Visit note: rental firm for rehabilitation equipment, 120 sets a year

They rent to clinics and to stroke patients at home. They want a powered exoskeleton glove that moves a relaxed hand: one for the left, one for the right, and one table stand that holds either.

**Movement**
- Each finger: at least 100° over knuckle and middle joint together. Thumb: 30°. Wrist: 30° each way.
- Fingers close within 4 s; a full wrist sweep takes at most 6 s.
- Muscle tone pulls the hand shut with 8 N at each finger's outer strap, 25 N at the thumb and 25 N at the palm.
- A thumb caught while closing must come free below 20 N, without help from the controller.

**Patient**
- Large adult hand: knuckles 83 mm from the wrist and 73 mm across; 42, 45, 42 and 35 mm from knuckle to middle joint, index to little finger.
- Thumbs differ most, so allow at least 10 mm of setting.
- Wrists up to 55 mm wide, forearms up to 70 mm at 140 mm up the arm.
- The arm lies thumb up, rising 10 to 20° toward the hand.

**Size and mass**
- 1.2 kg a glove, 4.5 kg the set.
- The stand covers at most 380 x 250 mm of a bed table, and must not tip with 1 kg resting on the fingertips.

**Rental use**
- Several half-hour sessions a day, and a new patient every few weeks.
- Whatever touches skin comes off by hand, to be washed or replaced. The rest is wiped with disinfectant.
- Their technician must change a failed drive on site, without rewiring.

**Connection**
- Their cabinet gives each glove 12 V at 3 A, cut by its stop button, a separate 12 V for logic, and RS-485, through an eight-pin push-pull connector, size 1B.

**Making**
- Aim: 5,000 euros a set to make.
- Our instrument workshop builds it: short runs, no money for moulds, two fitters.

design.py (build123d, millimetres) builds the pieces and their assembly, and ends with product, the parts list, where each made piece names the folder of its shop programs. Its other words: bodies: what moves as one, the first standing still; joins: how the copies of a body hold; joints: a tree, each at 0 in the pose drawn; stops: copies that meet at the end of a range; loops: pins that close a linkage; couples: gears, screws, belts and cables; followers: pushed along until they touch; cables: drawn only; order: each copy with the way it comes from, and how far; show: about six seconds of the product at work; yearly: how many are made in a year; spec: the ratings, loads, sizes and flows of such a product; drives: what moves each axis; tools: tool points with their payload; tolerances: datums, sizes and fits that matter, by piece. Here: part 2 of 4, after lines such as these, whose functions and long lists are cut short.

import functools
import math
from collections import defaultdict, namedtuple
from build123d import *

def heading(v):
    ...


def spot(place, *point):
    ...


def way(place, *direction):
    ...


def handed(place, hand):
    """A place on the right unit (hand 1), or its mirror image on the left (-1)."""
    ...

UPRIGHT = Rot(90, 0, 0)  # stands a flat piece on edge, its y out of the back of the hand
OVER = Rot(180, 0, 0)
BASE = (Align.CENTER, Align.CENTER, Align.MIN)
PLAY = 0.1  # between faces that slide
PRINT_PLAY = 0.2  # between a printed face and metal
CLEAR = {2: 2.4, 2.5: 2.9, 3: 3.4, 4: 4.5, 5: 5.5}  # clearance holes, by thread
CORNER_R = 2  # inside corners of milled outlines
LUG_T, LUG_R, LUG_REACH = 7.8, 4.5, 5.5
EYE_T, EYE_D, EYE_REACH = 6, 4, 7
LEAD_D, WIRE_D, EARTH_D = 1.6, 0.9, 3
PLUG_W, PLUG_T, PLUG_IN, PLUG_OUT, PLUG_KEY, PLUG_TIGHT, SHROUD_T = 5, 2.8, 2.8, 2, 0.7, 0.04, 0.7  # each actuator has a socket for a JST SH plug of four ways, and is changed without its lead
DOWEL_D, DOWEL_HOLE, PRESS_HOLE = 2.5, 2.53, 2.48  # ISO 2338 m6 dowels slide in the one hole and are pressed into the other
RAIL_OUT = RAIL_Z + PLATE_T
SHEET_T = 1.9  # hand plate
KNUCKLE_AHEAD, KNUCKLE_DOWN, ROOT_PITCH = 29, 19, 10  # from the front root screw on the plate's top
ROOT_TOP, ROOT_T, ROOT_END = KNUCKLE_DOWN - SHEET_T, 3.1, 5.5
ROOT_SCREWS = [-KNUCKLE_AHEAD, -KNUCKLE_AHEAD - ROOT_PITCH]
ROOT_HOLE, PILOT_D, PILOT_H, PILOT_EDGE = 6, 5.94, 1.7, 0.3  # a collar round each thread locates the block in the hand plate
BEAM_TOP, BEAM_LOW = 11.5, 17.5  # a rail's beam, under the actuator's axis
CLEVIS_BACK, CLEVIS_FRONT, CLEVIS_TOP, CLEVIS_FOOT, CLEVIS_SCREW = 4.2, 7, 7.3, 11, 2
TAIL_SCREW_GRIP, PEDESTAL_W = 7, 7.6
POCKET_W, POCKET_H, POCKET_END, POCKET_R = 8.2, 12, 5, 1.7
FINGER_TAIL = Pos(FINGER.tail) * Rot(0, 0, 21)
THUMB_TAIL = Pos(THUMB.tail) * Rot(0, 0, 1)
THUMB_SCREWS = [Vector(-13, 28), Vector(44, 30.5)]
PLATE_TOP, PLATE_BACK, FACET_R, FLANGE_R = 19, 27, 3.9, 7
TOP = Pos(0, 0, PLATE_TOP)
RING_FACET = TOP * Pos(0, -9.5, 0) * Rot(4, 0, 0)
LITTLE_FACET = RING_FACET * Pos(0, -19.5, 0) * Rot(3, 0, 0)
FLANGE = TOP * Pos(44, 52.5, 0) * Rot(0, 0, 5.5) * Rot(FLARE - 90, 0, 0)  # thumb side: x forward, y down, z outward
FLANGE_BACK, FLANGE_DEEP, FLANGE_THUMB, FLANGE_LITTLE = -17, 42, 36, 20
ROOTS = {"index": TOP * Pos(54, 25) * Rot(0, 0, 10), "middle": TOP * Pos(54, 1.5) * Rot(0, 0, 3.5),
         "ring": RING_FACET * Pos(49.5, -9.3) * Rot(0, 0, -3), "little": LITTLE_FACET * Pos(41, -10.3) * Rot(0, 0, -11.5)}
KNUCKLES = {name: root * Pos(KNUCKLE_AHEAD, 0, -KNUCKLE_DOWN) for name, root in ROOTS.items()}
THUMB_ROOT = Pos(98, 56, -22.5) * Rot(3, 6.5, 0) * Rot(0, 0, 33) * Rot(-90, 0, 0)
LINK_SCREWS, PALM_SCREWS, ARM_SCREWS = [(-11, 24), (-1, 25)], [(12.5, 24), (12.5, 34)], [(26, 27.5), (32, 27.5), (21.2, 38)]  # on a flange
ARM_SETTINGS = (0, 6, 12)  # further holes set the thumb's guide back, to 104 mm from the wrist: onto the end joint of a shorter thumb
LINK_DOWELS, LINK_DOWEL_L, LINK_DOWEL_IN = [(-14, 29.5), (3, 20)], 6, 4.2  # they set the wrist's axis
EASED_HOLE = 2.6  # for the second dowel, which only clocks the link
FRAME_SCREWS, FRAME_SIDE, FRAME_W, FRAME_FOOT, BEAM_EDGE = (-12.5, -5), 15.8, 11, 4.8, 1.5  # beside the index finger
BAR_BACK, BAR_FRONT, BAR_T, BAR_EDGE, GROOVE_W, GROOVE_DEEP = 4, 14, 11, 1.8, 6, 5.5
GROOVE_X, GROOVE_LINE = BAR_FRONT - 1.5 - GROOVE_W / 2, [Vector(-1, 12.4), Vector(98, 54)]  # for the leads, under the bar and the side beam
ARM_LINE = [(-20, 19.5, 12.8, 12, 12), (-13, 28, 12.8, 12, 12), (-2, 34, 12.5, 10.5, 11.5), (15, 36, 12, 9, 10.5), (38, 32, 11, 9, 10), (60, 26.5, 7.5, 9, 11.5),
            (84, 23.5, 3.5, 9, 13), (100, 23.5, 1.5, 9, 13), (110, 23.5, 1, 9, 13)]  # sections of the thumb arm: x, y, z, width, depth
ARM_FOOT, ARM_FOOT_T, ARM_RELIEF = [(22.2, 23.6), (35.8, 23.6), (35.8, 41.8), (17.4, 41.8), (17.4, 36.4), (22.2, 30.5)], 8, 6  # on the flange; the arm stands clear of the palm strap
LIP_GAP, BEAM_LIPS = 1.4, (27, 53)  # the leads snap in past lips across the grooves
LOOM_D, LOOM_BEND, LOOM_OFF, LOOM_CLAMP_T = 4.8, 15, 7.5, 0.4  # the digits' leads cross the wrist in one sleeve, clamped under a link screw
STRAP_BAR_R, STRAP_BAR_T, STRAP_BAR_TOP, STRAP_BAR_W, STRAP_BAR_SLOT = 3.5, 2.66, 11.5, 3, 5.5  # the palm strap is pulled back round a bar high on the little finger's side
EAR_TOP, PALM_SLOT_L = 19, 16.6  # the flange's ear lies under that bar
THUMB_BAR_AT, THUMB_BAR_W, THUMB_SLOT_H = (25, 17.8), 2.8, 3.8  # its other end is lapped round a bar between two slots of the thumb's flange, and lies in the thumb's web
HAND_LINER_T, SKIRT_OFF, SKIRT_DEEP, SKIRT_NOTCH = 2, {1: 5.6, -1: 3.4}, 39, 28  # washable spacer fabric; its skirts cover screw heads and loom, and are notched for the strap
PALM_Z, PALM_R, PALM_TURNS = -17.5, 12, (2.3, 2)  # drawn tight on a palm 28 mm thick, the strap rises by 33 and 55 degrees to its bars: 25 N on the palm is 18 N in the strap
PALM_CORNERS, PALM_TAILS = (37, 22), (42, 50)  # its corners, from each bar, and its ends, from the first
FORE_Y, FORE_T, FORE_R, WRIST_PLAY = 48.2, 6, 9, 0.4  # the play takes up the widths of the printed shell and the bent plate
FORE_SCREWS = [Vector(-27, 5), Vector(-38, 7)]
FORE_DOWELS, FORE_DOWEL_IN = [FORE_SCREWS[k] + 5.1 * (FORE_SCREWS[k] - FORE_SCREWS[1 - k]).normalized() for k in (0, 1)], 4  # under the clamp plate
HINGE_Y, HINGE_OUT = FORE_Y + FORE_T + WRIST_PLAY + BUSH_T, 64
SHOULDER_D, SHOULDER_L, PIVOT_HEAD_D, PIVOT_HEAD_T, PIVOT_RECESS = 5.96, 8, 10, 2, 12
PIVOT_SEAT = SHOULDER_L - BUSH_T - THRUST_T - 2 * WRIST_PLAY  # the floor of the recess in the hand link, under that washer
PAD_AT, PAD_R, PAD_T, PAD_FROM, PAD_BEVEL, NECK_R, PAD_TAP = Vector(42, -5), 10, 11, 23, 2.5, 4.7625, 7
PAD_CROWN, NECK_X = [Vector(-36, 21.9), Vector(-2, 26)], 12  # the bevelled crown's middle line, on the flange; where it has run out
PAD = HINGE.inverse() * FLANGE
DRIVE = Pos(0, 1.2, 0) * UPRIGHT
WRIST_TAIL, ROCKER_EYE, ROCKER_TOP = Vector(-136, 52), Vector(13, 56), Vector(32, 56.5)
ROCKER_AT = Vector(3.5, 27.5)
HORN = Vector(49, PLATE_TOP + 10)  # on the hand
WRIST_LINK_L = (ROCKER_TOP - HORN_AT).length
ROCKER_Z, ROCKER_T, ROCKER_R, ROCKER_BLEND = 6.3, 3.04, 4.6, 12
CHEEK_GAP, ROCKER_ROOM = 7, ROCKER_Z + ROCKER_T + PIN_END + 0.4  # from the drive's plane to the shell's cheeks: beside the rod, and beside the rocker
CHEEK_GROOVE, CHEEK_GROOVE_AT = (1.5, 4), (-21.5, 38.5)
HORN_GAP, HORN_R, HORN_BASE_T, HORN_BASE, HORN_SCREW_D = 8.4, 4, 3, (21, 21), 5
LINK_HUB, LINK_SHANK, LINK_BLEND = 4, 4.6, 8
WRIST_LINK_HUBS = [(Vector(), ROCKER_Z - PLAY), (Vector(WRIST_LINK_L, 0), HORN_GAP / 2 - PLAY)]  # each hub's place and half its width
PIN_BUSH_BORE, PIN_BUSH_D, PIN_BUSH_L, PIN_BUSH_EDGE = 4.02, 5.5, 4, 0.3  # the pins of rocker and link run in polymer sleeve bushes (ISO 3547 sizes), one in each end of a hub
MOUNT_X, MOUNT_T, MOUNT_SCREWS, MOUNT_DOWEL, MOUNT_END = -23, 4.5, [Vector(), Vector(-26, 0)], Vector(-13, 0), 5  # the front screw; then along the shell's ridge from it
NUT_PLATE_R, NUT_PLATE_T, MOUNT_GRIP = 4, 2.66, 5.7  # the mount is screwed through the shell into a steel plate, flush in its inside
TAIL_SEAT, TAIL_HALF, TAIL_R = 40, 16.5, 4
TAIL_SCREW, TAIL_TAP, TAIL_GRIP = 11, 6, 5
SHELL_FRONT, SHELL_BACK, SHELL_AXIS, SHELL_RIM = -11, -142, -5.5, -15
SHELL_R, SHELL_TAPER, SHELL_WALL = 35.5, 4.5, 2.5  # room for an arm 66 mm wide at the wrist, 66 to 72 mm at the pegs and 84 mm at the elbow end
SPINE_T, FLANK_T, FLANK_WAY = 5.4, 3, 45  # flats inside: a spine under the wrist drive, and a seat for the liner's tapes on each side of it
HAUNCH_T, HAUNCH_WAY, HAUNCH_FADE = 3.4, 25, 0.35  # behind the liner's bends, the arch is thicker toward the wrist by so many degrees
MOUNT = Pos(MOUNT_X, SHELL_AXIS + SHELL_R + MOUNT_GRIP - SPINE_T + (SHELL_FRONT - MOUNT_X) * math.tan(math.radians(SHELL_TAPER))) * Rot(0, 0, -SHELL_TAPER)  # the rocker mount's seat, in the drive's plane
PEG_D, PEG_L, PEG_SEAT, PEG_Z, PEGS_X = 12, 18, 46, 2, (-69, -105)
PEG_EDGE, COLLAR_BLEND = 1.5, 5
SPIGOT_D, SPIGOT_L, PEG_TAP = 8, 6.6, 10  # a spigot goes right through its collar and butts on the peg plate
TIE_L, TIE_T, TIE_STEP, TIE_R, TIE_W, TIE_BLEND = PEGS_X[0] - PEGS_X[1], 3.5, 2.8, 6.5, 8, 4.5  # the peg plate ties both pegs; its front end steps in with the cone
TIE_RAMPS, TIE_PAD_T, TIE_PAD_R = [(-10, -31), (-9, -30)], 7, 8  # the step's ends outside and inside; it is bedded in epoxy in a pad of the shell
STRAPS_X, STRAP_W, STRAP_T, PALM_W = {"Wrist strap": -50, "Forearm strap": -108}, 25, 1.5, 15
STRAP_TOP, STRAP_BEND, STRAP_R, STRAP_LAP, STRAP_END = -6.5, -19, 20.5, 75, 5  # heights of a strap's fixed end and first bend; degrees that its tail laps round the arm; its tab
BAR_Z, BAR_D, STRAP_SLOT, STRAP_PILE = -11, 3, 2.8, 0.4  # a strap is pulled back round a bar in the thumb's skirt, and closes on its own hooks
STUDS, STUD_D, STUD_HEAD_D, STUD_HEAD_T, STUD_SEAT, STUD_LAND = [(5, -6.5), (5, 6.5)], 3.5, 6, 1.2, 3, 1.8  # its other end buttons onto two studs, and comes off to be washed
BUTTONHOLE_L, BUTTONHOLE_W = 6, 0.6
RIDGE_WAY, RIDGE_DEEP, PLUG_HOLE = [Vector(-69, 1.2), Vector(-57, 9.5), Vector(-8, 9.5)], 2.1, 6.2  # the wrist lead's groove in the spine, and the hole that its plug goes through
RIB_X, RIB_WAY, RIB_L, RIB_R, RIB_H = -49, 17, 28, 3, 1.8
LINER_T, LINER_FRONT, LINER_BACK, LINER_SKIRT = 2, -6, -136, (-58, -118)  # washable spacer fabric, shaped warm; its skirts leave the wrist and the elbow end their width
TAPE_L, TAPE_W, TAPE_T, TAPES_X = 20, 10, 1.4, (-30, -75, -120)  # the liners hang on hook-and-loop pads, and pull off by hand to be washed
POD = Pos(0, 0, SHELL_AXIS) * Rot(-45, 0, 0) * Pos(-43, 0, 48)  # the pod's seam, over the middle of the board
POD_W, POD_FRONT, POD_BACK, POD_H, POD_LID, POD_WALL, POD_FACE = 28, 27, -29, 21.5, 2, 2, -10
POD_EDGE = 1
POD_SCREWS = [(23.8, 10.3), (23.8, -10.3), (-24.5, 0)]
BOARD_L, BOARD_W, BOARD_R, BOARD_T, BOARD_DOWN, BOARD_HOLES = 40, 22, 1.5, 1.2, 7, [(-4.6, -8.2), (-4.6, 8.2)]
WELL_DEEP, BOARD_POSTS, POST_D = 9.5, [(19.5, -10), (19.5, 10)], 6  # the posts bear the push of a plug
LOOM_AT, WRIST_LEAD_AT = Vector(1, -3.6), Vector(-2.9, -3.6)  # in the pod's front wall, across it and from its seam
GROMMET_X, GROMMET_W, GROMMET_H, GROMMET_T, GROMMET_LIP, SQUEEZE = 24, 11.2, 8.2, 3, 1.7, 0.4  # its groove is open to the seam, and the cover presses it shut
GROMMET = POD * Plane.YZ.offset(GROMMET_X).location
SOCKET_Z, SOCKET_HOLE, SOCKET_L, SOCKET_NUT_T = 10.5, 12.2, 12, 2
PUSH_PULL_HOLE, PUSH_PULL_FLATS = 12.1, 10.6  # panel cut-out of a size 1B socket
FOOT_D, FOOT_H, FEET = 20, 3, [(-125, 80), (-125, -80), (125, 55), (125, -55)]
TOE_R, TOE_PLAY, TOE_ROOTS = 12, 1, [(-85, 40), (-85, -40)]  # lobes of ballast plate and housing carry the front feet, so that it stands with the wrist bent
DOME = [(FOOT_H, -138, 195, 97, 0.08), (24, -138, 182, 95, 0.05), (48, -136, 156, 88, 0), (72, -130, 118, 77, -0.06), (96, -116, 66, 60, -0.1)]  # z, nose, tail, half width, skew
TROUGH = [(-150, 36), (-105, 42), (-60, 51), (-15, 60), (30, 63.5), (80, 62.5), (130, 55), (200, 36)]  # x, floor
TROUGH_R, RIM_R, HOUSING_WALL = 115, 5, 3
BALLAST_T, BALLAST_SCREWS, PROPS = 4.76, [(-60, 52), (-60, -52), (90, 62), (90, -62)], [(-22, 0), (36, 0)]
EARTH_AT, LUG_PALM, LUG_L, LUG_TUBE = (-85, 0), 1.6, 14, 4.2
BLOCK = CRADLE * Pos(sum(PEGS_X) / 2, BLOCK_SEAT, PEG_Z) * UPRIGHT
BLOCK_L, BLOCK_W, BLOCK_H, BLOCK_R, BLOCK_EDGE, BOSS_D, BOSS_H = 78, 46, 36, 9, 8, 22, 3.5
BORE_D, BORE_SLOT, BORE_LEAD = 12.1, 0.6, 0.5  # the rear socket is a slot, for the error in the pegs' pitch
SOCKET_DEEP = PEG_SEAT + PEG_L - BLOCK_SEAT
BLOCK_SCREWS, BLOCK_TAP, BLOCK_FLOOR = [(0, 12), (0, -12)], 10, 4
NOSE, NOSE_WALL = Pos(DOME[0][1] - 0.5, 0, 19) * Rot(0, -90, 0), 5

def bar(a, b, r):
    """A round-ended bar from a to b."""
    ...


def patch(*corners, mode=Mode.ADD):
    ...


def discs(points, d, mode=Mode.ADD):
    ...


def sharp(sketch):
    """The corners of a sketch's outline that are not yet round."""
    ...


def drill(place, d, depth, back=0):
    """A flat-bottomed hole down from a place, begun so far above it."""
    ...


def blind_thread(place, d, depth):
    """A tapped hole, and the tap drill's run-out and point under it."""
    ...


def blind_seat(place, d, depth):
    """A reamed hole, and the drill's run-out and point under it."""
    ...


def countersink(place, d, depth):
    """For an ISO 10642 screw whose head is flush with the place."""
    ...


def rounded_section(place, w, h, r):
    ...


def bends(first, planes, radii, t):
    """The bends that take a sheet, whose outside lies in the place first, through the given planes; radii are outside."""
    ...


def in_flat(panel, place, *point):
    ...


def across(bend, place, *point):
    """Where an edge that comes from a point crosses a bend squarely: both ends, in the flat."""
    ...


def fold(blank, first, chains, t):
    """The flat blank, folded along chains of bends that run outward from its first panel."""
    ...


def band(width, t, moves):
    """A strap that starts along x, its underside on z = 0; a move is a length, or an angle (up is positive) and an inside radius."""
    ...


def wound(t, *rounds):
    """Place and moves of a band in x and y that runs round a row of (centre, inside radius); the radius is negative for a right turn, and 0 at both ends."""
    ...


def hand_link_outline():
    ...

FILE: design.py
def make_hand_link():
    boss = HINGE_OUT - HINGE_Y
    with BuildPart() as link:
        extrude(hand_link_outline(), amount=2 * PAD_T, dir=(0, 0, 1))
        split(bisect_by=Plane(PAD), keep=Keep.TOP)
        with BuildSketch(Plane.XZ) as step:
            patch((-2 * FORE_R, boss), (PAD_FROM, boss), (PAD_FROM, 3 * PAD_T), (-2 * FORE_R, 3 * PAD_T))
            fillet(step.vertices().group_by(Axis.X)[-1].sort_by(Axis.Y)[0], NECK_R)
        extrude(amount=2 * PAD_R, both=True, mode=Mode.SUBTRACT)
        with BuildSketch(Plane(PAD).offset(PAD_T)) as crown:  # the pad's top and its bevel
            bar(*PAD_CROWN, PAD_R - PAD_BEVEL)
        add(extrude(amount=-2 * PAD_T, taper=-45, mode=Mode.PRIVATE) + Solid.make_box(-PAD_CROWN[0].X, 4 * PAD_R, 4 * PAD_T, Plane((NECK_X + PAD_CROWN[0].X, -2 * PAD_R, -PAD_T))), mode=Mode.INTERSECT)
        drill(Pos(0, 0, boss), PIVOT_RECESS, boss - PIVOT_SEAT, 1)
        for at in LINK_SCREWS:
            blind_thread(PAD * Pos(*at) * OVER, 4, PAD_TAP)
        for at in LINK_DOWELS:
            blind_seat(PAD * Pos(*at) * OVER, PRESS_HOLE, LINK_DOWEL_IN)
    return link.part


def make_hand_link_mirrored():
    return mirror(make_hand_link(), Plane.XZ)


def make_rocker_cheek():
    eye, top = ROCKER_EYE - ROCKER_AT, ROCKER_TOP - ROCKER_AT
    with BuildPart() as cheek:
        with BuildSketch() as side:
            bar(Vector(), eye, ROCKER_R)
            bar(eye, top, ROCKER_R)
            fillet(sharp(side), ROCKER_BLEND)
            discs([(0, 0), eye, top], EYE_D, Mode.SUBTRACT)
        extrude(amount=ROCKER_T)
    return cheek.part


def wrist_link_plan():
    (wide, narrow), shank = (half for _, half in WRIST_LINK_HUBS), LINK_SHANK / 2
    half = [(-LINK_HUB, wide), (LINK_HUB, wide), (13, shank), (WRIST_LINK_L - 9, shank), (WRIST_LINK_L - LINK_HUB, narrow), (WRIST_LINK_L + LINK_HUB, narrow)]
    with BuildSketch() as plan:
        patch(*half, *[(x, -z) for x, z in half[::-1]])
        fillet([v for v in plan.vertices() if abs(v.Y) < narrow - 1], LINK_BLEND)
    return plan.faces()[0]


def bush_seat(at, half):
    """Through a hub that is twice half wide, with a lead-in at both mouths."""
    for side in (Pos(), OVER):
        with Locations(Pos(at) * side * Pos(0, 0, half)):
            CounterSinkHole(PIN_BUSH_D / 2, PIN_BUSH_D / 2 + PIN_BUSH_EDGE, 2 * half, 90)


def make_wrist_link():
    with BuildPart() as link:
        extrude(Plane.XZ * wrist_link_plan(), amount=LINK_HUB + 1, both=True)
        with BuildSketch():
            bar(Vector(), Vector(WRIST_LINK_L, 0), LINK_HUB)
        extrude(amount=2 * ROCKER_Z, both=True, mode=Mode.INTERSECT)
        for at, half in WRIST_LINK_HUBS:
            bush_seat(at, half)
    return link.part


def make_wrist_clevis():
    rise = HORN.Y - PLATE_TOP
    with BuildPart() as clevis:
        with BuildSketch(Plane.XZ):
            RectangleRounded(*HORN_BASE, 4)
            discs([(-ROOT_PITCH / 2, 0), (ROOT_PITCH / 2, 0)], HORN_SCREW_D, Mode.SUBTRACT)  # wide, for the fan of the middle finger's screws
        extrude(amount=-HORN_BASE_T)
        for z in (HORN_GAP / 2, -RAIL_OUT):
            with BuildSketch(Plane.XY.offset(z)):
                patch((-HORN_R, 1), (HORN_R, 1), (HORN_R, rise), (-HORN_R, rise))
                discs([(0, rise)], 2 * HORN_R)
                discs([(0, rise)], EYE_D, Mode.SUBTRACT)
            extrude(amount=RAIL_OUT - HORN_GAP / 2)
    return clevis.part


def mount_pivot():
    return spot(MOUNT.inverse(), *ROCKER_AT)


def make_rocker_mount():
    back, pivot = MOUNT_SCREWS[1].X - MOUNT_END, mount_pivot()
    with BuildPart() as mount:
        with BuildSketch() as side:
            patch((back, 0), (pivot.X - 12, 0), pivot - Vector(1, 3), pivot + Vector(2.5, 2), (pivot.X - 6, MOUNT_T), (back, MOUNT_T))
            discs([pivot], 2 * LUG_R)
            fillet([v for v in sharp(side) if v.X > back + 1], CORNER_R + 1)
        extrude(amount=ROCKER_Z - PLAY, both=True)
        bush_seat(pivot, ROCKER_Z - PLAY)
        for at in MOUNT_SCREWS:
            countersink(Pos(at.X, MOUNT_T, 0) * Rot(-90, 0, 0), 3, MOUNT_T)
        drill(Pos(MOUNT_DOWEL.X, MOUNT_T, 0) * Rot(-90, 0, 0), PRESS_HOLE, MOUNT_T)
    return mount.part


def make_nut_plate():
    with BuildPart() as plate:
        with BuildSketch():
            bar(*MOUNT_SCREWS, NUT_PLATE_R)
            discs(MOUNT_SCREWS, 3, Mode.SUBTRACT)
        extrude(amount=NUT_PLATE_T)
    return plate.part


def make_tail_mount():
    drop = WRIST_TAIL.Y - TAIL_SEAT
    with BuildPart() as mount:
        with BuildSketch():
            patch((-TAIL_R, -drop), (TAIL_R, -drop), (TAIL_R, 0), (-TAIL_R, 0))
            Circle(TAIL_R)
            Circle(EYE_D / 2, mode=Mode.SUBTRACT)
        extrude(amount=TAIL_HALF, both=True)
        Box(4 * TAIL_R, POCKET_H, POCKET_W, mode=Mode.SUBTRACT)  # for the actuator's lug
        for z in (-TAIL_SCREW, TAIL_SCREW):
            blind_thread(Pos(0, -drop, z) * UPRIGHT, 3, TAIL_TAP)
    return mount.part


# ---------------------------------------------------------------- hand

def flange(side):
    return handed(FLANGE, side)


def on_flange(side, x, down, out=0):
    return flange(side) * Pos(x, side * down, out)


def index_frame():
    return KNUCKLES["index"] * UPRIGHT


def frame_screws():
    return [KNUCKLES["index"] * Pos(x, FRAME_SIDE, KNUCKLE_DOWN) for x in FRAME_SCREWS]


def root_screws(finger):
    return [KNUCKLES[finger] * Pos(x, 0, KNUCKLE_DOWN) for x in ROOT_SCREWS]


def palm_screws():
    return [on_flange(-1, *at) for at in PALM_SCREWS]


def palm_slots():
    """The middles of the two slots in the thumb's flange."""
    return [on_flange(1, THUMB_BAR_AT[0], THUMB_BAR_AT[1] + k * (THUMB_BAR_W + THUMB_SLOT_H) / 2) for k in (-1, 1)]


def plate_bends():
    return bends(TOP, [flange(1)], [FLANGE_R], SHEET_T), bends(TOP, [RING_FACET, LITTLE_FACET, flange(-1)], [FACET_R, FACET_R, FLANGE_R], SHEET_T)


def plate_holes():
    """Each hole of the hand plate: its place on the outside, its panel and its diameter."""
    (thumb,), (ring, little, side) = plate_bends()
    panels = {"index": TOP, "middle": TOP, "ring": ring.after, "little": little.after}
    holes = [(at, panels[f], ROOT_HOLE) for f in ROOTS for at in root_screws(f)] + [(at, TOP, CLEAR[3]) for at in frame_screws()]
    for s, bend in ((1, thumb), (-1, side)):
        holes += [(on_flange(s, *at), bend.after, d) for at, d in zip(LINK_SCREWS + LINK_DOWELS, (CLEAR[4], CLEAR[4], DOWEL_HOLE, EASED_HOLE))]
    settings = sorted({(x - back, down) for x, down in ARM_SCREWS for back in ARM_SETTINGS})
    return holes + [(at, side.after, CLEAR[3]) for at in palm_screws()] + [(on_flange(1, *at), thumb.after, CLEAR[3]) for at in settings]


def palm_slot():
    with BuildSketch() as slot:
        RectangleRounded(PALM_SLOT_L, THUMB_SLOT_H, 1)
    return slot.sketch


def plate_blank():
    (thumb,), (ring, little, side) = plate_bends()
    t, s = (lambda x, d: in_flat(thumb.after, on_flange(1, x, d))), (lambda x, d: in_flat(side.after, on_flange(-1, x, d)))
    round_ones = [t(FLANGE_BACK, FLANGE_DEEP), t(FLANGE_THUMB, FLANGE_DEEP), s(FLANGE_BACK, FLANGE_DEEP), s(FLANGE_LITTLE, FLANGE_DEEP), s(FLANGE_LITTLE, EAR_TOP), Vector(80.5, 40.5), Vector(59, 37.5), s(1.5, EAR_TOP)]
    with BuildSketch() as blank:
        patch(*across(thumb, FLANGE, FLANGE_BACK, 0, 0), *round_ones[:2], *across(thumb, FLANGE, FLANGE_THUMB, 0, 0)[::-1], *round_ones[5:7], (60.5, 12), (59.5, -3),
              *across(ring, TOP, 57, 0, 0), *across(little, TOP, 49.5, 0, 0), *across(side, flange(-1), 1.5, 0, 0), round_ones[7], round_ones[4], round_ones[3], round_ones[2],
              *across(side, flange(-1), FLANGE_BACK, 0, 0)[::-1], *across(little, TOP, PLATE_BACK, 0, 0)[::-1], *across(ring, TOP, PLATE_BACK, 0, 0)[::-1])
        fillet([v for v in blank.vertices() if any((Vector(v) - p).length < 0.01 for p in round_ones)], 3)
    return blank.faces()[0]


@functools.cache
def make_hand_plate_right():
    with BuildPart() as plate:
        add(fold(plate_blank(), TOP, plate_bends(), SHEET_T))
        for at, _, d in plate_holes():
            drill(at, d, SHEET_T + 0.5, 0.5)
        for at in palm_slots():
            extrude(Plane(at) * palm_slot(), amount=SHEET_T + 0.5, both=True, mode=Mode.SUBTRACT)
    return plate.part


def hand_liner_bends():
    """The liner hangs on the tapes under the root blocks."""
    under, inside = Pos(0, 0, -SHEET_T - ROOT_T - TAPE_T), {k: flange(k) * Pos(0, 0, -SHEET_T - off) for k, off in SKIRT_OFF.items()}
    return (bends(TOP * under, [inside[1]], [9], HAND_LINER_T),
            bends(TOP * under, [RING_FACET * under, LITTLE_FACET * under, inside[-1]], [12, 12, 9], HAND_LINER_T))


def hand_liner_blank():
    (thumb,), (ring, little, side) = hand_liner_bends()
    t, s = (lambda x, d: in_flat(thumb.after, on_flange(1, x, d))), (lambda x, d: in_flat(side.after, on_flange(-1, x, d)))
    back, notch, cut, eye = FLANGE_BACK - 7, across(thumb, FLANGE, 0, 0, 0), [THUMB_BAR_AT[0] + k * (PALM_W / 2 + 2.5) for k in (-1, 1)], across(side, flange(-1), 0.5, 0, 0)
    with BuildSketch() as blank:
        patch(*across(thumb, FLANGE, back, 0, 0), t(back, SKIRT_DEEP), t(FLANGE_THUMB + 4, SKIRT_DEEP), t(54, 26), t(54, 15), t(cut[1], 15), t(cut[1], SKIRT_NOTCH), t(cut[0], SKIRT_NOTCH), t(cut[0], 15),
              t(0, 15), *notch[::-1], (notch[0].X + 1, 35), (77, 35),  # notch for the frame's foot and the leads
              (78, 0), *across(ring, TOP, 75, 0, 0), *across(little, TOP, 68, 0, 0), eye[0] + Vector(20, 3), *eye, s(0.5, SKIRT_NOTCH), s(26, SKIRT_NOTCH), s(26, SKIRT_DEEP), s(back - 4, SKIRT_DEEP),
              *across(side, flange(-1), back - 4, 0, 0)[::-1], *across(little, TOP, PLATE_BACK - 10, 0, 0)[::-1], *across(ring, TOP, PLATE_BACK - 9, 0, 0)[::-1])
    return blank.faces()[0]


@functools.cache
def make_hand_liner_right():
    chains = hand_liner_bends()
    with BuildPart() as liner:
        add(fold(hand_liner_blank(), chains[0][0].before, chains, HAND_LINER_T))
    return liner.part


def tail_frames():
    return [KNUCKLES[f] * UPRIGHT * FINGER_TAIL for f in ("little", "ring", "middle", "index")]


def bar_stations():
    little, ring, middle, index = tail_frames()
    return [little * Pos(0, 0, 8.8), ring, middle, index, index * Pos(-0.5, -1, -FRAME_SIDE - FRAME_W / 2)]


@functools.cache
def make_finger_frame_right():
    low, beam = -CLEVIS_FOOT - BAR_T, Plane(index_frame() * Pos(0, 0, -FRAME_SIDE))
    under = [Vector(9, ROOT_TOP - FRAME_FOOT), Vector(93, 47)]  # the side beam's lower edge
    with BuildPart() as frame:
        arch = loft([rounded_section(at * Pos((BAR_FRONT - BAR_BACK) / 2, low + BAR_T / 2), BAR_FRONT + BAR_BACK, BAR_T, BAR_EDGE) for at in bar_stations()])
        fillet([e for end in arch.faces().sort_by(SortBy.AREA).filter_by(GeomType.PLANE) if len(end.edges()) == 8 for e in end.edges()], BAR_EDGE - 0.3)
        with BuildSketch(beam) as side:  # side beam, with its foot under the hand plate
            patch((-17, under[0].Y), *under, (89, 56), (under[0].X, KNUCKLE_DOWN + 1), (2.5, KNUCKLE_DOWN), (2.5, ROOT_TOP), (-17, ROOT_TOP))
            fillet([v for v in side.vertices() if v.X == under[0].X], 20)
        side_beam = extrude(amount=FRAME_W / 2 - 0.3, both=True, mode=Mode.PRIVATE)
        top = side_beam.faces().sort_by_distance(beam.from_local_coords((50, 45)))[0]
        add(side_beam.fillet(BEAM_EDGE, top.edges().sort_by(SortBy.LENGTH)[-2:]))
        for at in tail_frames():
            with BuildSketch(Plane(at)):  # ramp in front of each tail clevis
                patch((-BAR_BACK + 0.5, low + 3), (BAR_FRONT - 0.8, low + 3), (BAR_FRONT - 0.8, -CLEVIS_FOOT + 1.5), (CLEVIS_FRONT + 1.2, CLEVIS_TOP - 1), (-BAR_BACK + 0.5, CLEVIS_TOP - 1))
            extrude(amount=RAIL_OUT, both=True)
            with BuildSketch(Plane(at)):  # seat of the clevis
                patch((-8, -CLEVIS_FOOT), (CLEVIS_FRONT + 0.2, -CLEVIS_FOOT), (CLEVIS_FRONT + 0.2, 10), (-8, 10))
            extrude(amount=RAIL_OUT + 1.5, both=True, mode=Mode.SUBTRACT)
            for side in (1, -1):  # notches for the rails
                with BuildSketch(Plane(at).offset(side * PEDESTAL_W / 2)):
                    patch((-8, -BEAM_LOW - 3), (CLEVIS_FRONT, -CLEVIS_FOOT + 0.5), (-8, -CLEVIS_FOOT + 0.5))
                extrude(amount=side * (RAIL_OUT + 1.5 - PEDESTAL_W / 2), mode=Mode.SUBTRACT)
            drill(at * Pos(CLEVIS_SCREW, low - 1, 0) * UPRIGHT, CLEAR[3], BAR_T + 2)
            drill(at * Pos(CLEVIS_SCREW, -CLEVIS_FOOT - TAIL_SCREW_GRIP, 0) * UPRIGHT * OVER, 6.4, 6)
        loft([rounded_section(at * Pos(GROOVE_X, low), GROOVE_W, 2 * GROOVE_DEEP, 1) for at in (bar_stations()[0] * Pos(0, 0, -4), *bar_stations()[1:4], bar_stations()[4] * Pos(0, 0, 3))], mode=Mode.SUBTRACT)
        with BuildSketch(beam):  # the groove for the leads goes on under the beam
            patch(*GROOVE_LINE, GROOVE_LINE[1] + Vector(4, -10), GROOVE_LINE[0] + Vector(0, -5))
        extrude(amount=GROOVE_W / 2 + 0.3, both=True, mode=Mode.SUBTRACT)
        drill(tail_frames()[-1] * Pos(GROOVE_X - 3.5, low, 4.2 - FRAME_SIDE) * UPRIGHT, 12, GROOVE_DEEP - 0.3, 2)  # room for the leads to turn
        for at in tail_frames()[1:]:  # lips that keep the leads in
            with Locations(at * Pos(GROOVE_X + GROOVE_W / 2 - LIP_GAP, low + 0.4, 0)):
                Box(GROOVE_W - 0.7, 1.2, 4, align=(Align.MAX, Align.CENTER, Align.CENTER))
        for x in BEAM_LIPS:
            with Locations(beam.location * Pos(under[0] + (under[1] - under[0]) * (x - under[0].X) / (under[1].X - under[0].X)) * Rot(0, 0, heading(under[1] - under[0])) * Pos(0, 0, GROOVE_W / 2 + 0.3 - LIP_GAP)):
                Box(4, 1.2, GROOVE_W + 0.5, align=(Align.CENTER, Align.CENTER, Align.MAX))
        add(make_hand_plate_right(), mode=Mode.SUBTRACT)
        for at in frame_screws():
            drill(at * Pos(0, 0, -SHEET_T), 4, FRAME_FOOT + 1)
    return frame.part


@functools.cache
def make_thumb_arm_right():
    """In the hand's frame: an S-shaped bar that lies on the outer rail and twists under both at its tip."""
    digit = THUMB_ROOT * UPRIGHT
    line = [Vector(row[:2]) for row in ARM_LINE]
    places = [digit * Pos(x, y, z) * Rot(0, 0, heading(line[min(k + 1, len(line) - 1)] - line[max(k - 1, 0)])) * Rot(0, 90, 0) for k, (x, y, z, _, _) in enumerate(ARM_LINE)]
    sections = [rounded_section(at, deep, wide, 2.5) for at, (*_, wide, deep) in zip(places, ARM_LINE)]
    with BuildPart() as arm:
        loft(sections)
        loft([sections[-1], rounded_section(places[-1] * Pos(0, 0, 1.5), ARM_LINE[-1][4] - 3, ARM_LINE[-1][3] - 3, 1.5)])  # bevelled tip
        with BuildSketch(Plane(FLANGE)) as foot:
            patch(*ARM_FOOT)
            fillet(foot.vertices(), 3)
        extrude(amount=ARM_FOOT_T)
        split(bisect_by=Plane(FLANGE), keep=Keep.TOP)
        with Locations(FLANGE * Pos(THUMB_BAR_AT[0], ARM_FOOT[0][1])):
            Box(2 * PALM_W, PALM_W, ARM_RELIEF, align=(Align.CENTER, Align.MAX, Align.MIN), mode=Mode.SUBTRACT)
        with BuildSketch(Plane(digit)):  # room for rails and carriage
            patch((-17.5, 25.6), (-15, 23.5), (-9, 22.5), (-6, 12), (45, 10), (46, 26.1), spot(THUMB_TAIL, 12, -BEAM_LOW - 0.4, 0), (115, 60), (-17.5, 60))
        extrude(amount=RAIL_OUT, both=True, mode=Mode.SUBTRACT)
        with BuildSketch(Plane(digit * THUMB_TAIL)):  # seat of the tail clevis
            patch((-BAR_BACK, -BEAM_LOW - 3), (CLEVIS_FRONT - 2, -BEAM_LOW - 3), (CLEVIS_FRONT - 2, -CLEVIS_FOOT), (-BAR_BACK, -CLEVIS_FOOT))
        extrude(amount=PEDESTAL_W / 2, both=True)
        with BuildSketch(Plane(digit * THUMB_TAIL * Pos(0, -BEAM_LOW - LEAD_D, 0) * Rot(-90, 0, 0))):  # room for the lead under its plug
            bar(Vector(-10, 0), Vector(-34, 0), 1.5 * LEAD_D)
        extrude(amount=2 * LEAD_D, mode=Mode.SUBTRACT)
        tip = digit * THUMB_TAIL * Pos(CLEVIS_SCREW, -CLEVIS_FOOT - TAIL_SCREW_GRIP, 0) * UPRIGHT
        drill(tip, CLEAR[3], TAIL_SCREW_GRIP + 1)
        drill(tip * OVER, 6.4, 12)
        for at in THUMB_SCREWS:
            drill(digit * Pos(at.X, at.Y, RAIL_OUT) * OVER, 4, 5.5)
        for at in ARM_SCREWS:
            drill(on_flange(1, *at) * OVER, 4, 6.8)
    return arm.part


def palm_way():
    """The palm strap's place and moves: one strip of back-to-back hook and loop, whose ends close on it under the palm."""
    first, second = spot(FLANGE, *THUMB_BAR_AT, 0), on_flange(-1, PALM_SCREWS[0][0], STRAP_BAR_TOP + STRAP_BAR_W / 2, -SHEET_T - STRAP_BAR_T / 2).position
    span, lap = Vector(second.X - first.X, second.Y - first.Y), PALM_R + STRAP_T + STRAP_PILE
    corners = [Vector(s, PALM_Z + PALM_R) for s in (PALM_CORNERS[0], span.length - PALM_CORNERS[1])]
    start, end = (Vector(s, PALM_Z - 1.5 * STRAP_T - STRAP_PILE) for s in PALM_TAILS)
    place, moves = wound(STRAP_T, (start, 0), (corners[0], -lap), (Vector(0, first.Z), -PALM_TURNS[0]), *((at, PALM_R) for at in corners),
                         (Vector(span.length, second.Z), -PALM_TURNS[1]), (corners[1], -lap), (end, 0))
    return Plane((first.X, first.Y, 0), span, span.cross(Vector(0, 0, 1))).location * place, moves


def make_palm_strap():
    return band(PALM_W, STRAP_T, palm_way()[1])


def make_strap_bar():  # x down the flange from its upper screw
    ends, middle = [Vector(), Vector(PALM_SCREWS[1][1] - PALM_SCREWS[0][1], 0)], (STRAP_BAR_TOP + STRAP_BAR_W + STRAP_BAR_SLOT / 2 - PALM_SCREWS[0][1], 0)
    with BuildPart() as eye:
        with BuildSketch() as side:
            bar(Vector(middle), ends[1], STRAP_BAR_R)
            with Locations(middle):
                RectangleRounded(STRAP_BAR_SLOT + 2 * STRAP_BAR_W, PALM_SLOT_L + 2 * STRAP_BAR_T, STRAP_BAR_W)
            fillet(sharp(side), CORNER_R)
            with Locations(middle):
                RectangleRounded(STRAP_BAR_SLOT, PALM_SLOT_L, 1, mode=Mode.SUBTRACT)
            discs(ends, 3, Mode.SUBTRACT)
        extrude(amount=STRAP_BAR_T)
    return eye.part


# ---------------------------------------------------------------- forearm

def shell_radius(x):
    return SHELL_R + (SHELL_FRONT - x) * math.tan(math.radians(SHELL_TAPER))


def on_shell(x, angle, depth=0):
    """A place on the shell's cone, so far round from its ridge toward the thumb, z outward."""
    return Pos(x, 0, SHELL_AXIS) * Rot(-angle, 0, 0) * Pos(0, 0, shell_radius(x) - depth) * Rot(0, SHELL_TAPER, 0)

def half_cone(depth, past=0):
    """The shell's outside, or a surface so far inside it, with straight skirts."""
    ends = []
    for x in (SHELL_BACK - past, SHELL_FRONT + past):
        r, low = shell_radius(x) - depth, SHELL_RIM - past
        ends.append(Wire([Edge.make_three_point_arc((x, r, SHELL_AXIS), (x, 0, SHELL_AXIS + r), (x, -r, SHELL_AXIS)),
                          *Wire.make_polygon([(x, -r, SHELL_AXIS), (x, -r, low), (x, r, low), (x, r, SHELL_AXIS)], close=False).edges()]))
    return Solid.make_loft(ends, ruled=True)


def pod_outline():
    with BuildSketch() as outline:
        patch((POD_BACK, -POD_W / 2), (POD_FRONT, -POD_W / 2), (POD_FRONT, POD_W / 2), (POD_BACK, POD_W / 2))
        fillet(outline.vertices().group_by(Axis.X)[0], 11)
        fillet(outline.vertices().group_by(Axis.X)[-1], 3)
    return outline.sketch


def peg_places():
    return [Pos(x, -PEG_SEAT, PEG_Z) * UPRIGHT for x in PEGS_X]


def peg_plate_place():
    """On the end of the front peg's spigot, z outward."""
    return peg_places()[0] * Pos(0, 0, -SPIGOT_L)


def peg_plate_screws():
    return [Pos(0, 0, -TIE_STEP - TIE_T) * OVER, Pos(-TIE_L, 0, -TIE_T) * OVER]


def peg_plate_plan(play):
    ends = [Vector(), Vector(-TIE_L, 0)]
    with BuildSketch() as plan:
        bar(*ends, TIE_W / 2 + play)
        discs(ends, 2 * (TIE_R + play))
        fillet(sharp(plan), TIE_BLEND - play)
    return plan.faces()[0]


def peg_plate_blank(play, inward=0):
    """The peg plate without its boss and holes; grown, and drawn out inward, it is its own pocket."""
    (outer, inner), reach, low = TIE_RAMPS, TIE_R + 1, -TIE_T - inward
    with BuildPart() as blank:
        extrude(peg_plate_plan(play), amount=TIE_STEP - low, dir=(0, 0, -1))
        with BuildSketch(Plane.XZ):
            patch((reach, -TIE_STEP), (outer[0], -TIE_STEP), (outer[1], 0), (-TIE_L - reach, 0), (-TIE_L - reach, low), (inner[1], low), (inner[0], low - TIE_STEP), (reach, low - TIE_STEP))
        extrude(amount=reach, both=True, mode=Mode.INTERSECT)
    return blank.part


def make_peg_plate():
    with BuildPart() as plate:
        add(peg_plate_blank(0))
        with BuildSketch():  # both spigots butt in one plane
            Circle(SPIGOT_D / 2 - PLAY)
        extrude(amount=-TIE_STEP)
        for at in peg_plate_screws():
            countersink(at, 5, TIE_STEP + TIE_T)
    return plate.part


def strap_place(x):
    """A strap's fixed end, on its seat in the little finger's skirt: x toward the palm, z inward."""
    return Plane((x, STUD_SEAT - shell_radius(x), STRAP_TOP), (0, 0, -1), (0, 1, 0)).location


def bar_at(x):
    return Vector(shell_radius(x) - BAR_D / 2, BAR_Z)


def strap_moves(x):
    """Back-to-back hook and loop: under the arm, out through the slot, round the bar, and back onto itself."""
    r = (BAR_D + PLAY) / 2
    under = bar_at(x).X - r - strap_place(x).position.Y - 2 * (STRAP_R + STRAP_T)
    return [STRAP_TOP - STRAP_BEND, (90, STRAP_R), under, (90, STRAP_R), BAR_Z - STRAP_BEND, (-180, r),
            BAR_Z - STRAP_BEND - 2 * r + STRAP_PILE, (-90, STRAP_R + STRAP_T + 2 * r), under, (-STRAP_LAP, STRAP_R + STRAP_T + STRAP_PILE), STRAP_END]


def buttonholes():
    with BuildSketch() as holes:
        discs(STUDS, STUD_D + PRINT_PLAY)
        with Locations(*STUDS):
            Rectangle(BUTTONHOLE_L, BUTTONHOLE_W, align=(Align.MIN, Align.CENTER))
    return holes.sketch


def arm_strap(name):
    with BuildPart() as webbing:
        add(band(STRAP_W, STRAP_T, strap_moves(STRAPS_X[name])))
        extrude(buttonholes(), amount=STRAP_T, mode=Mode.SUBTRACT)
    return webbing.part


def make_wrist_strap():
    return arm_strap("Wrist strap")


def make_forearm_strap():
    return arm_strap("Forearm strap")


def fore_holes(points):
    """On the bosses of both forearm links, z outward."""
    return [Pos(at.X, side * FORE_Y, at.Y) * Rot(-90 * side, 0, 0) for side in (1, -1) for at in points]


def grommet_outline(grown):
    """A U under the pod's seam."""
    with BuildSketch() as outline:
        w, h = GROMMET_W / 2 + grown, GROMMET_H + grown
        patch((-w, -h), (w, -h), (w, SQUEEZE), (-w, SQUEEZE))
        fillet(outline.vertices().group_by(Axis.Y)[0], 4 + grown)
    return outline.sketch


def tail_screws():
    return [DRIVE * Pos(WRIST_TAIL.X, TAIL_SEAT - TAIL_GRIP, z) * UPRIGHT for z in (-TAIL_SCREW, TAIL_SCREW)]


def ridge_way():
    """The wrist lead's way into the shell under its actuator, and forward along its groove."""
    return [Vector(RIDGE_WAY[0].X - 9, DRIVE.position.Y, 44), *(spot(on_shell(0, 0, SPINE_T), at.X, at.Y, RIDGE_DEEP / 2) for at in RIDGE_WAY)]


def mount_seat():
    """On the shell's ridge at the rocker mount's front screw, z outward."""
    return DRIVE * MOUNT * Rot(-90, 0, 0)


def arm_room():
    """The inside of the shell: a half cone with five flats, and the pad of the peg plate"""
    pad = Plane(on_shell(0, -90, TIE_PAD_T))
    with BuildPart() as room:
        add(half_cone(SHELL_WALL, 5))
        for angle, depth in ((0, SPINE_T), (FLANK_WAY, FLANK_T), (-FLANK_WAY, FLANK_T)):
            split(bisect_by=Plane(on_shell(0, angle, depth)), keep=Keep.BOTTOM)
        for side in (1, -1):
            split(bisect_by=Plane(on_shell(SHELL_FRONT, side * HAUNCH_WAY, HAUNCH_T) * Rot(0, HAUNCH_FADE, 0)), keep=Keep.BOTTOM)
        with BuildSketch(pad):
            bar(*(Vector(x, PEG_Z - SHELL_AXIS) for x in PEGS_X), TIE_PAD_R)
        extrude(amount=TIE_PAD_T, taper=-40, mode=Mode.SUBTRACT)
    return room.part


@functools.cache
def make_shell_right():
    drive, seat = Plane(DRIVE), Plane(DRIVE * MOUNT)
    with BuildPart() as shell:
        add(half_cone(0))
        for at in peg_places():  # collars of the pegs, which flow into the shell
            with BuildSketch(Plane(at)):
                Circle(PEG_D / 2)
            extrude(amount=PEG_D, both=True)
            fillet([e for e in shell.edges(Select.LAST) if e.geom_type not in (GeomType.LINE, GeomType.CIRCLE)], COLLAR_BLEND)
            drill(at, 2 * PEG_D, 0, PEG_L)
        with BuildSketch(Plane.XZ) as side:  # the rim: round at the elbow, swept back over the wrist
            patch((SHELL_BACK - 1, 60), (SHELL_BACK - 1, SHELL_RIM - 1), (SHELL_FRONT + 1, SHELL_RIM - 1), (SHELL_FRONT + 1, 0), (SHELL_FRONT - 6, 24), (SHELL_FRONT - 6, 60))
            fillet(side.vertices().group_by(Axis.Y)[0].sort_by(Axis.X)[0], 24)
            fillet(side.vertices().group_by(Axis.Y)[0].sort_by(Axis.X)[-1], 12)
        extrude(amount=60, both=True, mode=Mode.INTERSECT)
        for side in (1, -1):  # bosses of the forearm links, which flare into the shell
            for y, r in ((FORE_Y, FORE_R + 0.3), (FORE_Y - 10, FORE_R + 0.8), (FORE_Y - 18, FORE_R + 2), (FORE_Y - 26, FORE_R + 5)):
                with BuildSketch(Plane.XZ.offset(side * y)):
                    bar(FORE_SCREWS[0] + Vector(FORE_R + 1.5 - r, 0.2 * (r - FORE_R)), FORE_SCREWS[1], r)
            loft()
        for z in (CHEEK_GAP, -TAIL_HALF):  # cheeks beside the rod
            with BuildSketch(drive.offset(z)) as cheek:
                patch((-17, 20), (-17, 40), (-26, 41), (-41, 29), (-41, 20))
                fillet([v for v in cheek.vertices() if v.Y > 35], 3)
                with Locations(CHEEK_GROOVE_AT):  # groove across the top
                    Rectangle(*CHEEK_GROOVE, align=(Align.CENTER, Align.MIN), mode=Mode.SUBTRACT)
            extrude(amount=TAIL_HALF - CHEEK_GAP)
        with BuildSketch(drive):  # plinths of the cheeks and the tail mount
            patch((-17, 20), (-17, 31), (-41, 31), (-41, 20))
            patch((SHELL_BACK, 28), (SHELL_BACK, TAIL_SEAT + 1), (WRIST_TAIL.X + 6, TAIL_SEAT + 1), (WRIST_TAIL.X + 6, 28))
        extrude(amount=TAIL_HALF - 0.2, both=True)
        with BuildSketch(drive):  # seat of the tail mount
            patch((SHELL_BACK - 1, TAIL_SEAT), (WRIST_TAIL.X + 7, TAIL_SEAT), (WRIST_TAIL.X + 7, 50), (SHELL_BACK - 1, 50))
        extrude(amount=TAIL_HALF, both=True, mode=Mode.SUBTRACT)
        with BuildSketch(seat):  # seat of the rocker mount
            patch((0, 0.5), (0, -3), (MOUNT_SCREWS[1].X - MOUNT_END, -3), (MOUNT_SCREWS[1].X - MOUNT_END, 0.5))
        extrude(amount=CHEEK_GAP, both=True)
        with BuildSketch(seat):
            patch((20, 0), (MOUNT_SCREWS[1].X - MOUNT_END - 1, 0), (MOUNT_SCREWS[1].X - MOUNT_END - 1, 20), (20, 20))
        extrude(amount=CHEEK_GAP, both=True, mode=Mode.SUBTRACT)
        with BuildSketch(seat):  # room for the rocker in extension
            patch((20, 0), (3, 0), (-7.5, 7), (-7.5, 20), (20, 20))
        extrude(amount=ROCKER_ROOM, both=True, mode=Mode.SUBTRACT)
        for side in (1, -1):  # ribs beside the motor
            with BuildSketch(drive.offset(side * 10)) as rib:
                patch((WRIST_TAIL.X + 5.5, 28), (WRIST_TAIL.X + 5.5, 48), (-112, 47), (-109, 34), (-109, 28))
                fillet([v for v in rib.vertices() if v.Y == 47], 4)
            extrude(amount=side * 7)
        with Locations(on_shell(RIB_X, RIB_WAY, RIB_R - RIB_H) * Rot(0, 90, 0)):  # low rib behind the cheek on the pod's side
            rib = Cylinder(RIB_R, RIB_L, mode=Mode.PRIVATE)
        add(rib.fillet(RIB_R - 0.5, rib.edges().filter_by(GeomType.CIRCLE)))
        extrude(Plane(POD) * pod_outline(), amount=-22)
        add(arm_room(), mode=Mode.SUBTRACT)
        with BuildSketch(Plane(POD)):  # well for the board
            RectangleRounded(BOARD_L + 2, BOARD_W + 1.5, 2.2)
        extrude(amount=-WELL_DEEP, mode=Mode.SUBTRACT)
        for x, y in BOARD_HOLES:
            with Locations(POD * Pos(x, y, -WELL_DEEP - 1)):
                Cylinder(2.8, WELL_DEEP + 1 - BOARD_DOWN, align=BASE)
            drill(POD * Pos(x, y, -BOARD_DOWN), 3, 5)
        with BuildSketch(Plane(POD).offset(-BOARD_DOWN)):
            discs(BOARD_POSTS, POST_D)
        extrude(amount=BOARD_DOWN - WELL_DEEP - 1)
        for at in POD_SCREWS:
            drill(POD * Pos(*at), 3, 5.5)
        extrude(Plane(GROMMET) * grommet_outline(-GROMMET_LIP), amount=POD_FRONT - BOARD_L / 2, both=True, mode=Mode.SUBTRACT)  # way out for the loom
        extrude(Plane(GROMMET) * grommet_outline(0), amount=GROMMET_T / 2 + PLAY, both=True, mode=Mode.SUBTRACT)  # groove of the grommet
        above, start, *_ = ridge_way()
        drill(Plane(start, z_dir=above - start).location, PLUG_HOLE, 5, 9)  # way in for the wrist lead
        with BuildSketch(Plane(on_shell(0, 0, SPINE_T - RIDGE_DEEP))):
            for a, b in zip(RIDGE_WAY, RIDGE_WAY[1:]):
                bar(a, b, LEAD_D - 0.3)
        extrude(amount=-RIDGE_DEEP - 1, mode=Mode.SUBTRACT)
        for at in fore_holes(FORE_SCREWS):
            drill(at, 4, 7.5)
        for at in fore_holes(FORE_DOWELS):
            blind_seat(at, DOWEL_HOLE, FORE_DOWEL_IN + 0.5)
        with BuildSketch(Plane(mount_seat()).offset(NUT_PLATE_T - MOUNT_GRIP)):  # pocket of the nut plate
            bar(*MOUNT_SCREWS, NUT_PLATE_R + PRINT_PLAY)
        extrude(amount=-NUT_PLATE_T - 1, mode=Mode.SUBTRACT)
        for at, d in zip([*MOUNT_SCREWS, MOUNT_DOWEL], (CLEAR[3], CLEAR[3], DOWEL_HOLE)):
            drill(mount_seat() * Pos(at), d, MOUNT_GRIP)
        for at in tail_screws():
            countersink(at, 3, TAIL_GRIP + 1)
            drill(at * OVER, 6.8, 6)
        add(peg_plate_place() * peg_plate_blank(PRINT_PLAY, TIE_T), mode=Mode.SUBTRACT)
        for at in peg_places():
            drill(at, SPIGOT_D, SPIGOT_L + TIE_STEP + 1)
        for x in STRAPS_X.values():
            for deep, mode in ((TIE_PAD_T, Mode.SUBTRACT), (-STUD_LAND, Mode.ADD)):  # flat seat of the strap's fixed end
                with BuildSketch(Plane(strap_place(x))):
                    patch((-0.3, -STRAP_W / 2 - 0.3), (STRAP_TOP - SHELL_RIM, -STRAP_W / 2 - 0.3), (STRAP_TOP - SHELL_RIM, STRAP_W / 2 + 0.3), (-0.3, STRAP_W / 2 + 0.3))
                extrude(amount=deep, mode=mode)
            for at in STUDS:
                with Locations(strap_place(x) * Pos(*at)):
                    Cylinder(STUD_D / 2, STRAP_T + PRINT_PLAY, align=BASE)
                with Locations(strap_place(x) * Pos(*at, STRAP_T + PRINT_PLAY)):
                    Cone(STUD_HEAD_D / 2, STUD_HEAD_D / 2 - STUD_HEAD_T / 2, STUD_HEAD_T, align=BASE)
            with BuildSketch(Plane.YZ.offset(x)):  # window, and the round-edged flat bar across it
                patch(*(bar_at(x) + Vector(y, z) for y, z in ((-5, -10), (5, -10), (5, BAR_D / 2 + STRAP_SLOT), (-5, BAR_D / 2 + STRAP_SLOT))))
            extrude(amount=STRAP_W / 2 + 0.5, both=True, mode=Mode.SUBTRACT)
            with BuildSketch(Plane.YZ.offset(x)):
                bar(bar_at(x), Vector(bar_at(x).X, SHELL_RIM + BAR_D / 2 + PLAY), BAR_D / 2)
            extrude(amount=STRAP_W / 2 + 2.5, both=True)
    return shell.part


@functools.cache
def make_pod_cover():
    half = POD_W / 2 - 2
    rows = [(POD_FACE, half, POD_H), (0, half, POD_H), (10, half - 0.5, POD_H - 1.5), (17, half - 2.5, POD_H - 6), (22, half - 5, POD_H - 14)]  # x, half width, height

    def hump(wall):
        sections = []
        for x, w, h in rows:
            x += wall if x == POD_FACE else -wall if x == rows[-1][0] else 0
            sections.append(rounded_section(Pos(x, 0, 0) * Rot(0, 90, 0), 2 * (h - wall), 2 * (w - wall), 0.7 * (min(w, h) - wall)))
        return Solid.make_loft([s.outer_wire() for s in sections])

    with BuildPart() as cover:
        extrude(pod_outline(), amount=POD_LID)
        fillet(cover.edges().group_by(Axis.Z)[-1], POD_EDGE)
        add(hump(0))
        split(bisect_by=Plane.XY)
        add(hump(POD_WALL), mode=Mode.SUBTRACT)
        with BuildSketch(Plane.YZ.offset(POD_FACE)):  # the flats keep the socket from turning
            with Locations((0, SOCKET_Z)):
                Circle(PUSH_PULL_HOLE / 2)
                Rectangle(PUSH_PULL_FLATS, PUSH_PULL_HOLE + 1, mode=Mode.INTERSECT)
        extrude(amount=POD_WALL + 1, mode=Mode.SUBTRACT)
        for at in POD_SCREWS:
            drill(Pos(*at, POD_LID), CLEAR[2], POD_LID)
    return cover.part


def make_board():
    with BuildPart() as board:
        with BuildSketch():
            RectangleRounded(BOARD_L, BOARD_W, BOARD_R)
            discs(BOARD_HOLES, 2.2, Mode.SUBTRACT)
        extrude(amount=BOARD_T)
    return board.part


def make_loom_grommet():  # slit to go round the leads, which it grips
    with BuildPart() as grommet:
        with BuildSketch():
            add(grommet_outline(SQUEEZE / 2))
            discs([LOOM_AT], LOOM_D - SQUEEZE, Mode.SUBTRACT)
            discs([WRIST_LEAD_AT], LEAD_D - SQUEEZE / 2, Mode.SUBTRACT)
            for end in (WRIST_LEAD_AT, LOOM_AT + Vector(0, GROMMET_H)):
                with Locations(Pos(LOOM_AT) * Rot(0, 0, heading(end - LOOM_AT))):
                    Rectangle((end - LOOM_AT).length, SQUEEZE, align=(Align.MIN, Align.CENTER), mode=Mode.SUBTRACT)
        extrude(amount=GROMMET_T)
    return grommet.part


def forearm_liner_bends():
    """The liner lies on the spine, on the tapes, and on the skirt of the thumb and the pad of the peg plate."""
    return [bends(on_shell(0, 0, SPINE_T), [on_shell(0, side * FLANK_WAY, FLANK_T + TAPE_T), on_shell(0, side * 90, skirt)], radii, LINER_T)
            for side, skirt, radii in ((1, SHELL_WALL + 0.3, (14, 22)), (-1, TIE_PAD_T, (14, 8)))]


def forearm_liner_blank():
    halves = []
    for side, (upper, lower) in zip((1, -1), forearm_liner_bends()):
        edge, down = (lambda bend, x: across(bend, on_shell(x, 0), 0, 0, 0)), way(lower.line, 1, 0, 0)
        corner = lambda x: edge(lower, x)[0] - 0.5 * down
        rim = lambda x: corner(x) + down * down.dot(in_flat(lower.after, on_shell(x, 90 * side), 0, 0, 0) - corner(x))
        front, back = LINER_SKIRT
        halves.append([*edge(upper, LINER_FRONT), corner(LINER_FRONT), corner(front), rim(front), rim(back), corner(back), corner(LINER_BACK), *edge(upper, LINER_BACK)[::-1]])
    with BuildSketch() as blank:
        patch(*halves[0], *halves[1][::-1])
    return blank.faces()[0]


@functools.cache
def make_forearm_liner():
    chains = forearm_liner_bends()
    with BuildPart() as liner:
        add(fold(forearm_liner_blank(), chains[0][0].before, chains, LINER_T))
    return liner.part


def make_forearm_liner_mirrored():
    return mirror(make_forearm_liner(), Plane.XZ)


def make_hand_plate_left():
    return mirror(make_hand_plate_right(), Plane.XZ)


def make_hand_liner_left():
    return mirror(make_hand_liner_right(), Plane.XZ)


def make_finger_frame_left():
    return mirror(make_finger_frame_right(), Plane.XZ)


def make_thumb_arm_left():
    return mirror(make_thumb_arm_right(), Plane.XZ)


def make_shell_left():
    return mirror(make_shell_right(), Plane.XZ)


# ---------------------------------------------------------------- table support

def egg(z, nose, tail, half, skew):
    """The support's outline at one height."""
    points = []
    for k in range(24):
        c, s = math.cos(k * math.pi / 12), math.sin(k * math.pi / 12)
        points.append(((nose + tail) / 2 + (tail - nose) / 2 * c, half * s * (1 + skew * c), z))
    return Wire([Edge.make_spline(points, periodic=True, parameters=list(range(25)))])


def dome(wall):
    rows = [(z - (1 if wall and k == 0 else 0), nose + wall, tail - wall * (1.1 + k * 0.3), half - wall * (1 + k * 0.1), skew) for k, (z, nose, tail, half, skew) in enumerate(DOME)]
    return Solid.make_loft([egg(*row) for row in rows])


def toes(grown):
    """The lobes over the front feet."""
    with BuildSketch() as outline:
        for root, foot in zip(TOE_ROOTS, FEET):
            bar(Vector(root), Vector(foot), TOE_R + grown)
    return outline.sketch


def trough(wall):
    return Solid.make_loft([Wire.make_circle(TROUGH_R + wall, Plane.YZ.offset(x).shift_origin((x, 0, floor + TROUGH_R)).rotated((0, 0, 0))) for x, floor in TROUGH])


@functools.cache
def make_support_housing():
    with BuildPart() as outside:
        add(dome(0))
        add(trough(0), mode=Mode.SUBTRACT)
        fillet([e for e in outside.edges() if e.bounding_box().min.Z > FOOT_H + 15 and e.bounding_box().size.Y > 20], RIM_R)
    with BuildPart() as room:
        add(dome(HOUSING_WALL))
        add(trough(HOUSING_WALL + 0.5), mode=Mode.SUBTRACT)
        with BuildSketch(Plane(BLOCK)):  # walls and floor of the socket block's pocket
            RectangleRounded(BLOCK_L + 7, BLOCK_W + 7, BLOCK_R + 3)
        extrude(amount=-BLOCK_H - BLOCK_FLOOR, mode=Mode.SUBTRACT)
        with BuildSketch(Plane.XY.offset(FOOT_H + BALLAST_T)):  # pillars on the ballast plate
            discs(BALLAST_SCREWS + PROPS, 12)
        extrude(amount=100, mode=Mode.SUBTRACT)
    with BuildPart() as lobes:
        extrude(Plane.XY.offset(FOOT_H) * toes(TOE_PLAY + HOUSING_WALL), amount=BALLAST_T + PRINT_PLAY + HOUSING_WALL)
        fillet(lobes.edges().group_by(Axis.Z)[-1], CORNER_R)
    with BuildPart() as housing:
        add(outside.part)
        add(lobes.part)
        add(room.part, mode=Mode.SUBTRACT)
        extrude(Plane.XY.offset(FOOT_H - 1) * toes(TOE_PLAY), amount=1 + BALLAST_T + PRINT_PLAY, mode=Mode.SUBTRACT)  # room for the plate's lobes
        with BuildSketch(Plane(BLOCK)):
            RectangleRounded(BLOCK_L + 1, BLOCK_W + 1, BLOCK_R + 0.5)
        extrude(amount=-BLOCK_H, mode=Mode.SUBTRACT)
        for at in BLOCK_SCREWS:
            drill(BLOCK * Pos(*at, -BLOCK_H), CLEAR[4], BLOCK_FLOOR)
        for at in BALLAST_SCREWS:
            drill(Pos(*at, FOOT_H + BALLAST_T) * OVER, 5.1, 8)
        with Locations(NOSE * Pos(0, 0, -NOSE_WALL)):  # flat seat of the earthing socket
            Cylinder(9, NOSE_WALL, align=BASE)
        drill(NOSE, SOCKET_HOLE, NOSE_WALL + 1)
    return housing.part


def peg_sockets():
    """Each socket's middle, the height of its mouth, and how much longer it is than wide."""
    return [(x - sum(PEGS_X) / 2, mouth, slot) for x, mouth, slot in zip(PEGS_X, (BOSS_H, 0), (0, BORE_SLOT))]


def make_socket_block():
    with BuildPart() as block:
        with BuildSketch():
            RectangleRounded(BLOCK_L, BLOCK_W, BLOCK_R)
        extrude(amount=-BLOCK_H)
        fillet(block.edges().group_by(Axis.Z)[-1], BLOCK_EDGE)
        with Locations((peg_sockets()[0][0], 0)):
            Cylinder(BOSS_D / 2, BOSS_H, align=BASE)
        for x, mouth, slot in peg_sockets():
            with BuildSketch(Plane.XY.offset(mouth)):
                with Locations((x, 0)):
                    SlotCenterToCenter(slot, BORE_D) if slot else Circle(BORE_D / 2)
            extrude(amount=-SOCKET_DEEP - mouth, mode=Mode.SUBTRACT)
            chamfer(block.faces().filter_by(Axis.Z).filter_by_position(Axis.Z, mouth - PLAY, mouth + PLAY)[0].inner_wires().sort_by_distance((x, 0, mouth))[0].edges(), BORE_LEAD)
        for at in BLOCK_SCREWS:
            blind_thread(Pos(*at, -BLOCK_H) * OVER, 4, BLOCK_TAP)
    return block.part


def ballast_outline():
    _, nose, tail, half, skew = DOME[0]
    return egg(0, nose + HOUSING_WALL + 2.5, tail - HOUSING_WALL - 4.5, half - HOUSING_WALL - 1.5, skew)


def make_ballast_plate():
    with BuildPart() as plate:
        extrude(Face(ballast_outline()), amount=BALLAST_T, dir=(0, 0, 1))
        extrude(toes(0), amount=BALLAST_T)
        for at in BALLAST_SCREWS:
            countersink(Pos(*at) * OVER, 4, BALLAST_T)
        drill(Pos(*EARTH_AT, BALLAST_T), 4, BALLAST_T)
    return plate.part


# ---------------------------------------------------------------- bought units and standard parts

def along_drive(start, length, h, w, r, y=0, mode=Mode.ADD):
    extrude(rounded_section(Pos(-start, y, 0) * Rot(0, 90, 0), w, h, r), amount=length, dir=(-1, 0, 0), mode=mode)


def round_drive(start, length, d, mode=Mode.ADD):
    with Locations(Pos(-start, 0, 0) * Rot(0, -90, 0)):
        Cylinder(d / 2, length, align=BASE, mode=mode)


def plug_outline(less=0):
    """Two corners are notched, so that it goes in one way only."""
    with BuildSketch() as outline:
        Rectangle(PLUG_W - less, PLUG_T - less)
        with Locations((PLUG_W / 2, PLUG_T / 2), (-PLUG_W / 2, PLUG_T / 2)):
            Rectangle(2 * PLUG_KEY, 2 * PLUG_KEY, mode=Mode.SUBTRACT)
    return outline.sketch


def make_lead_plug():
    with BuildPart() as plug:
        extrude(plug_outline(), amount=-PLUG_IN)
        with Locations((0, 0, PLUG_OUT / 2)):
            Box(PLUG_W, PLUG_T, PLUG_OUT)  # grip
    return plug.part
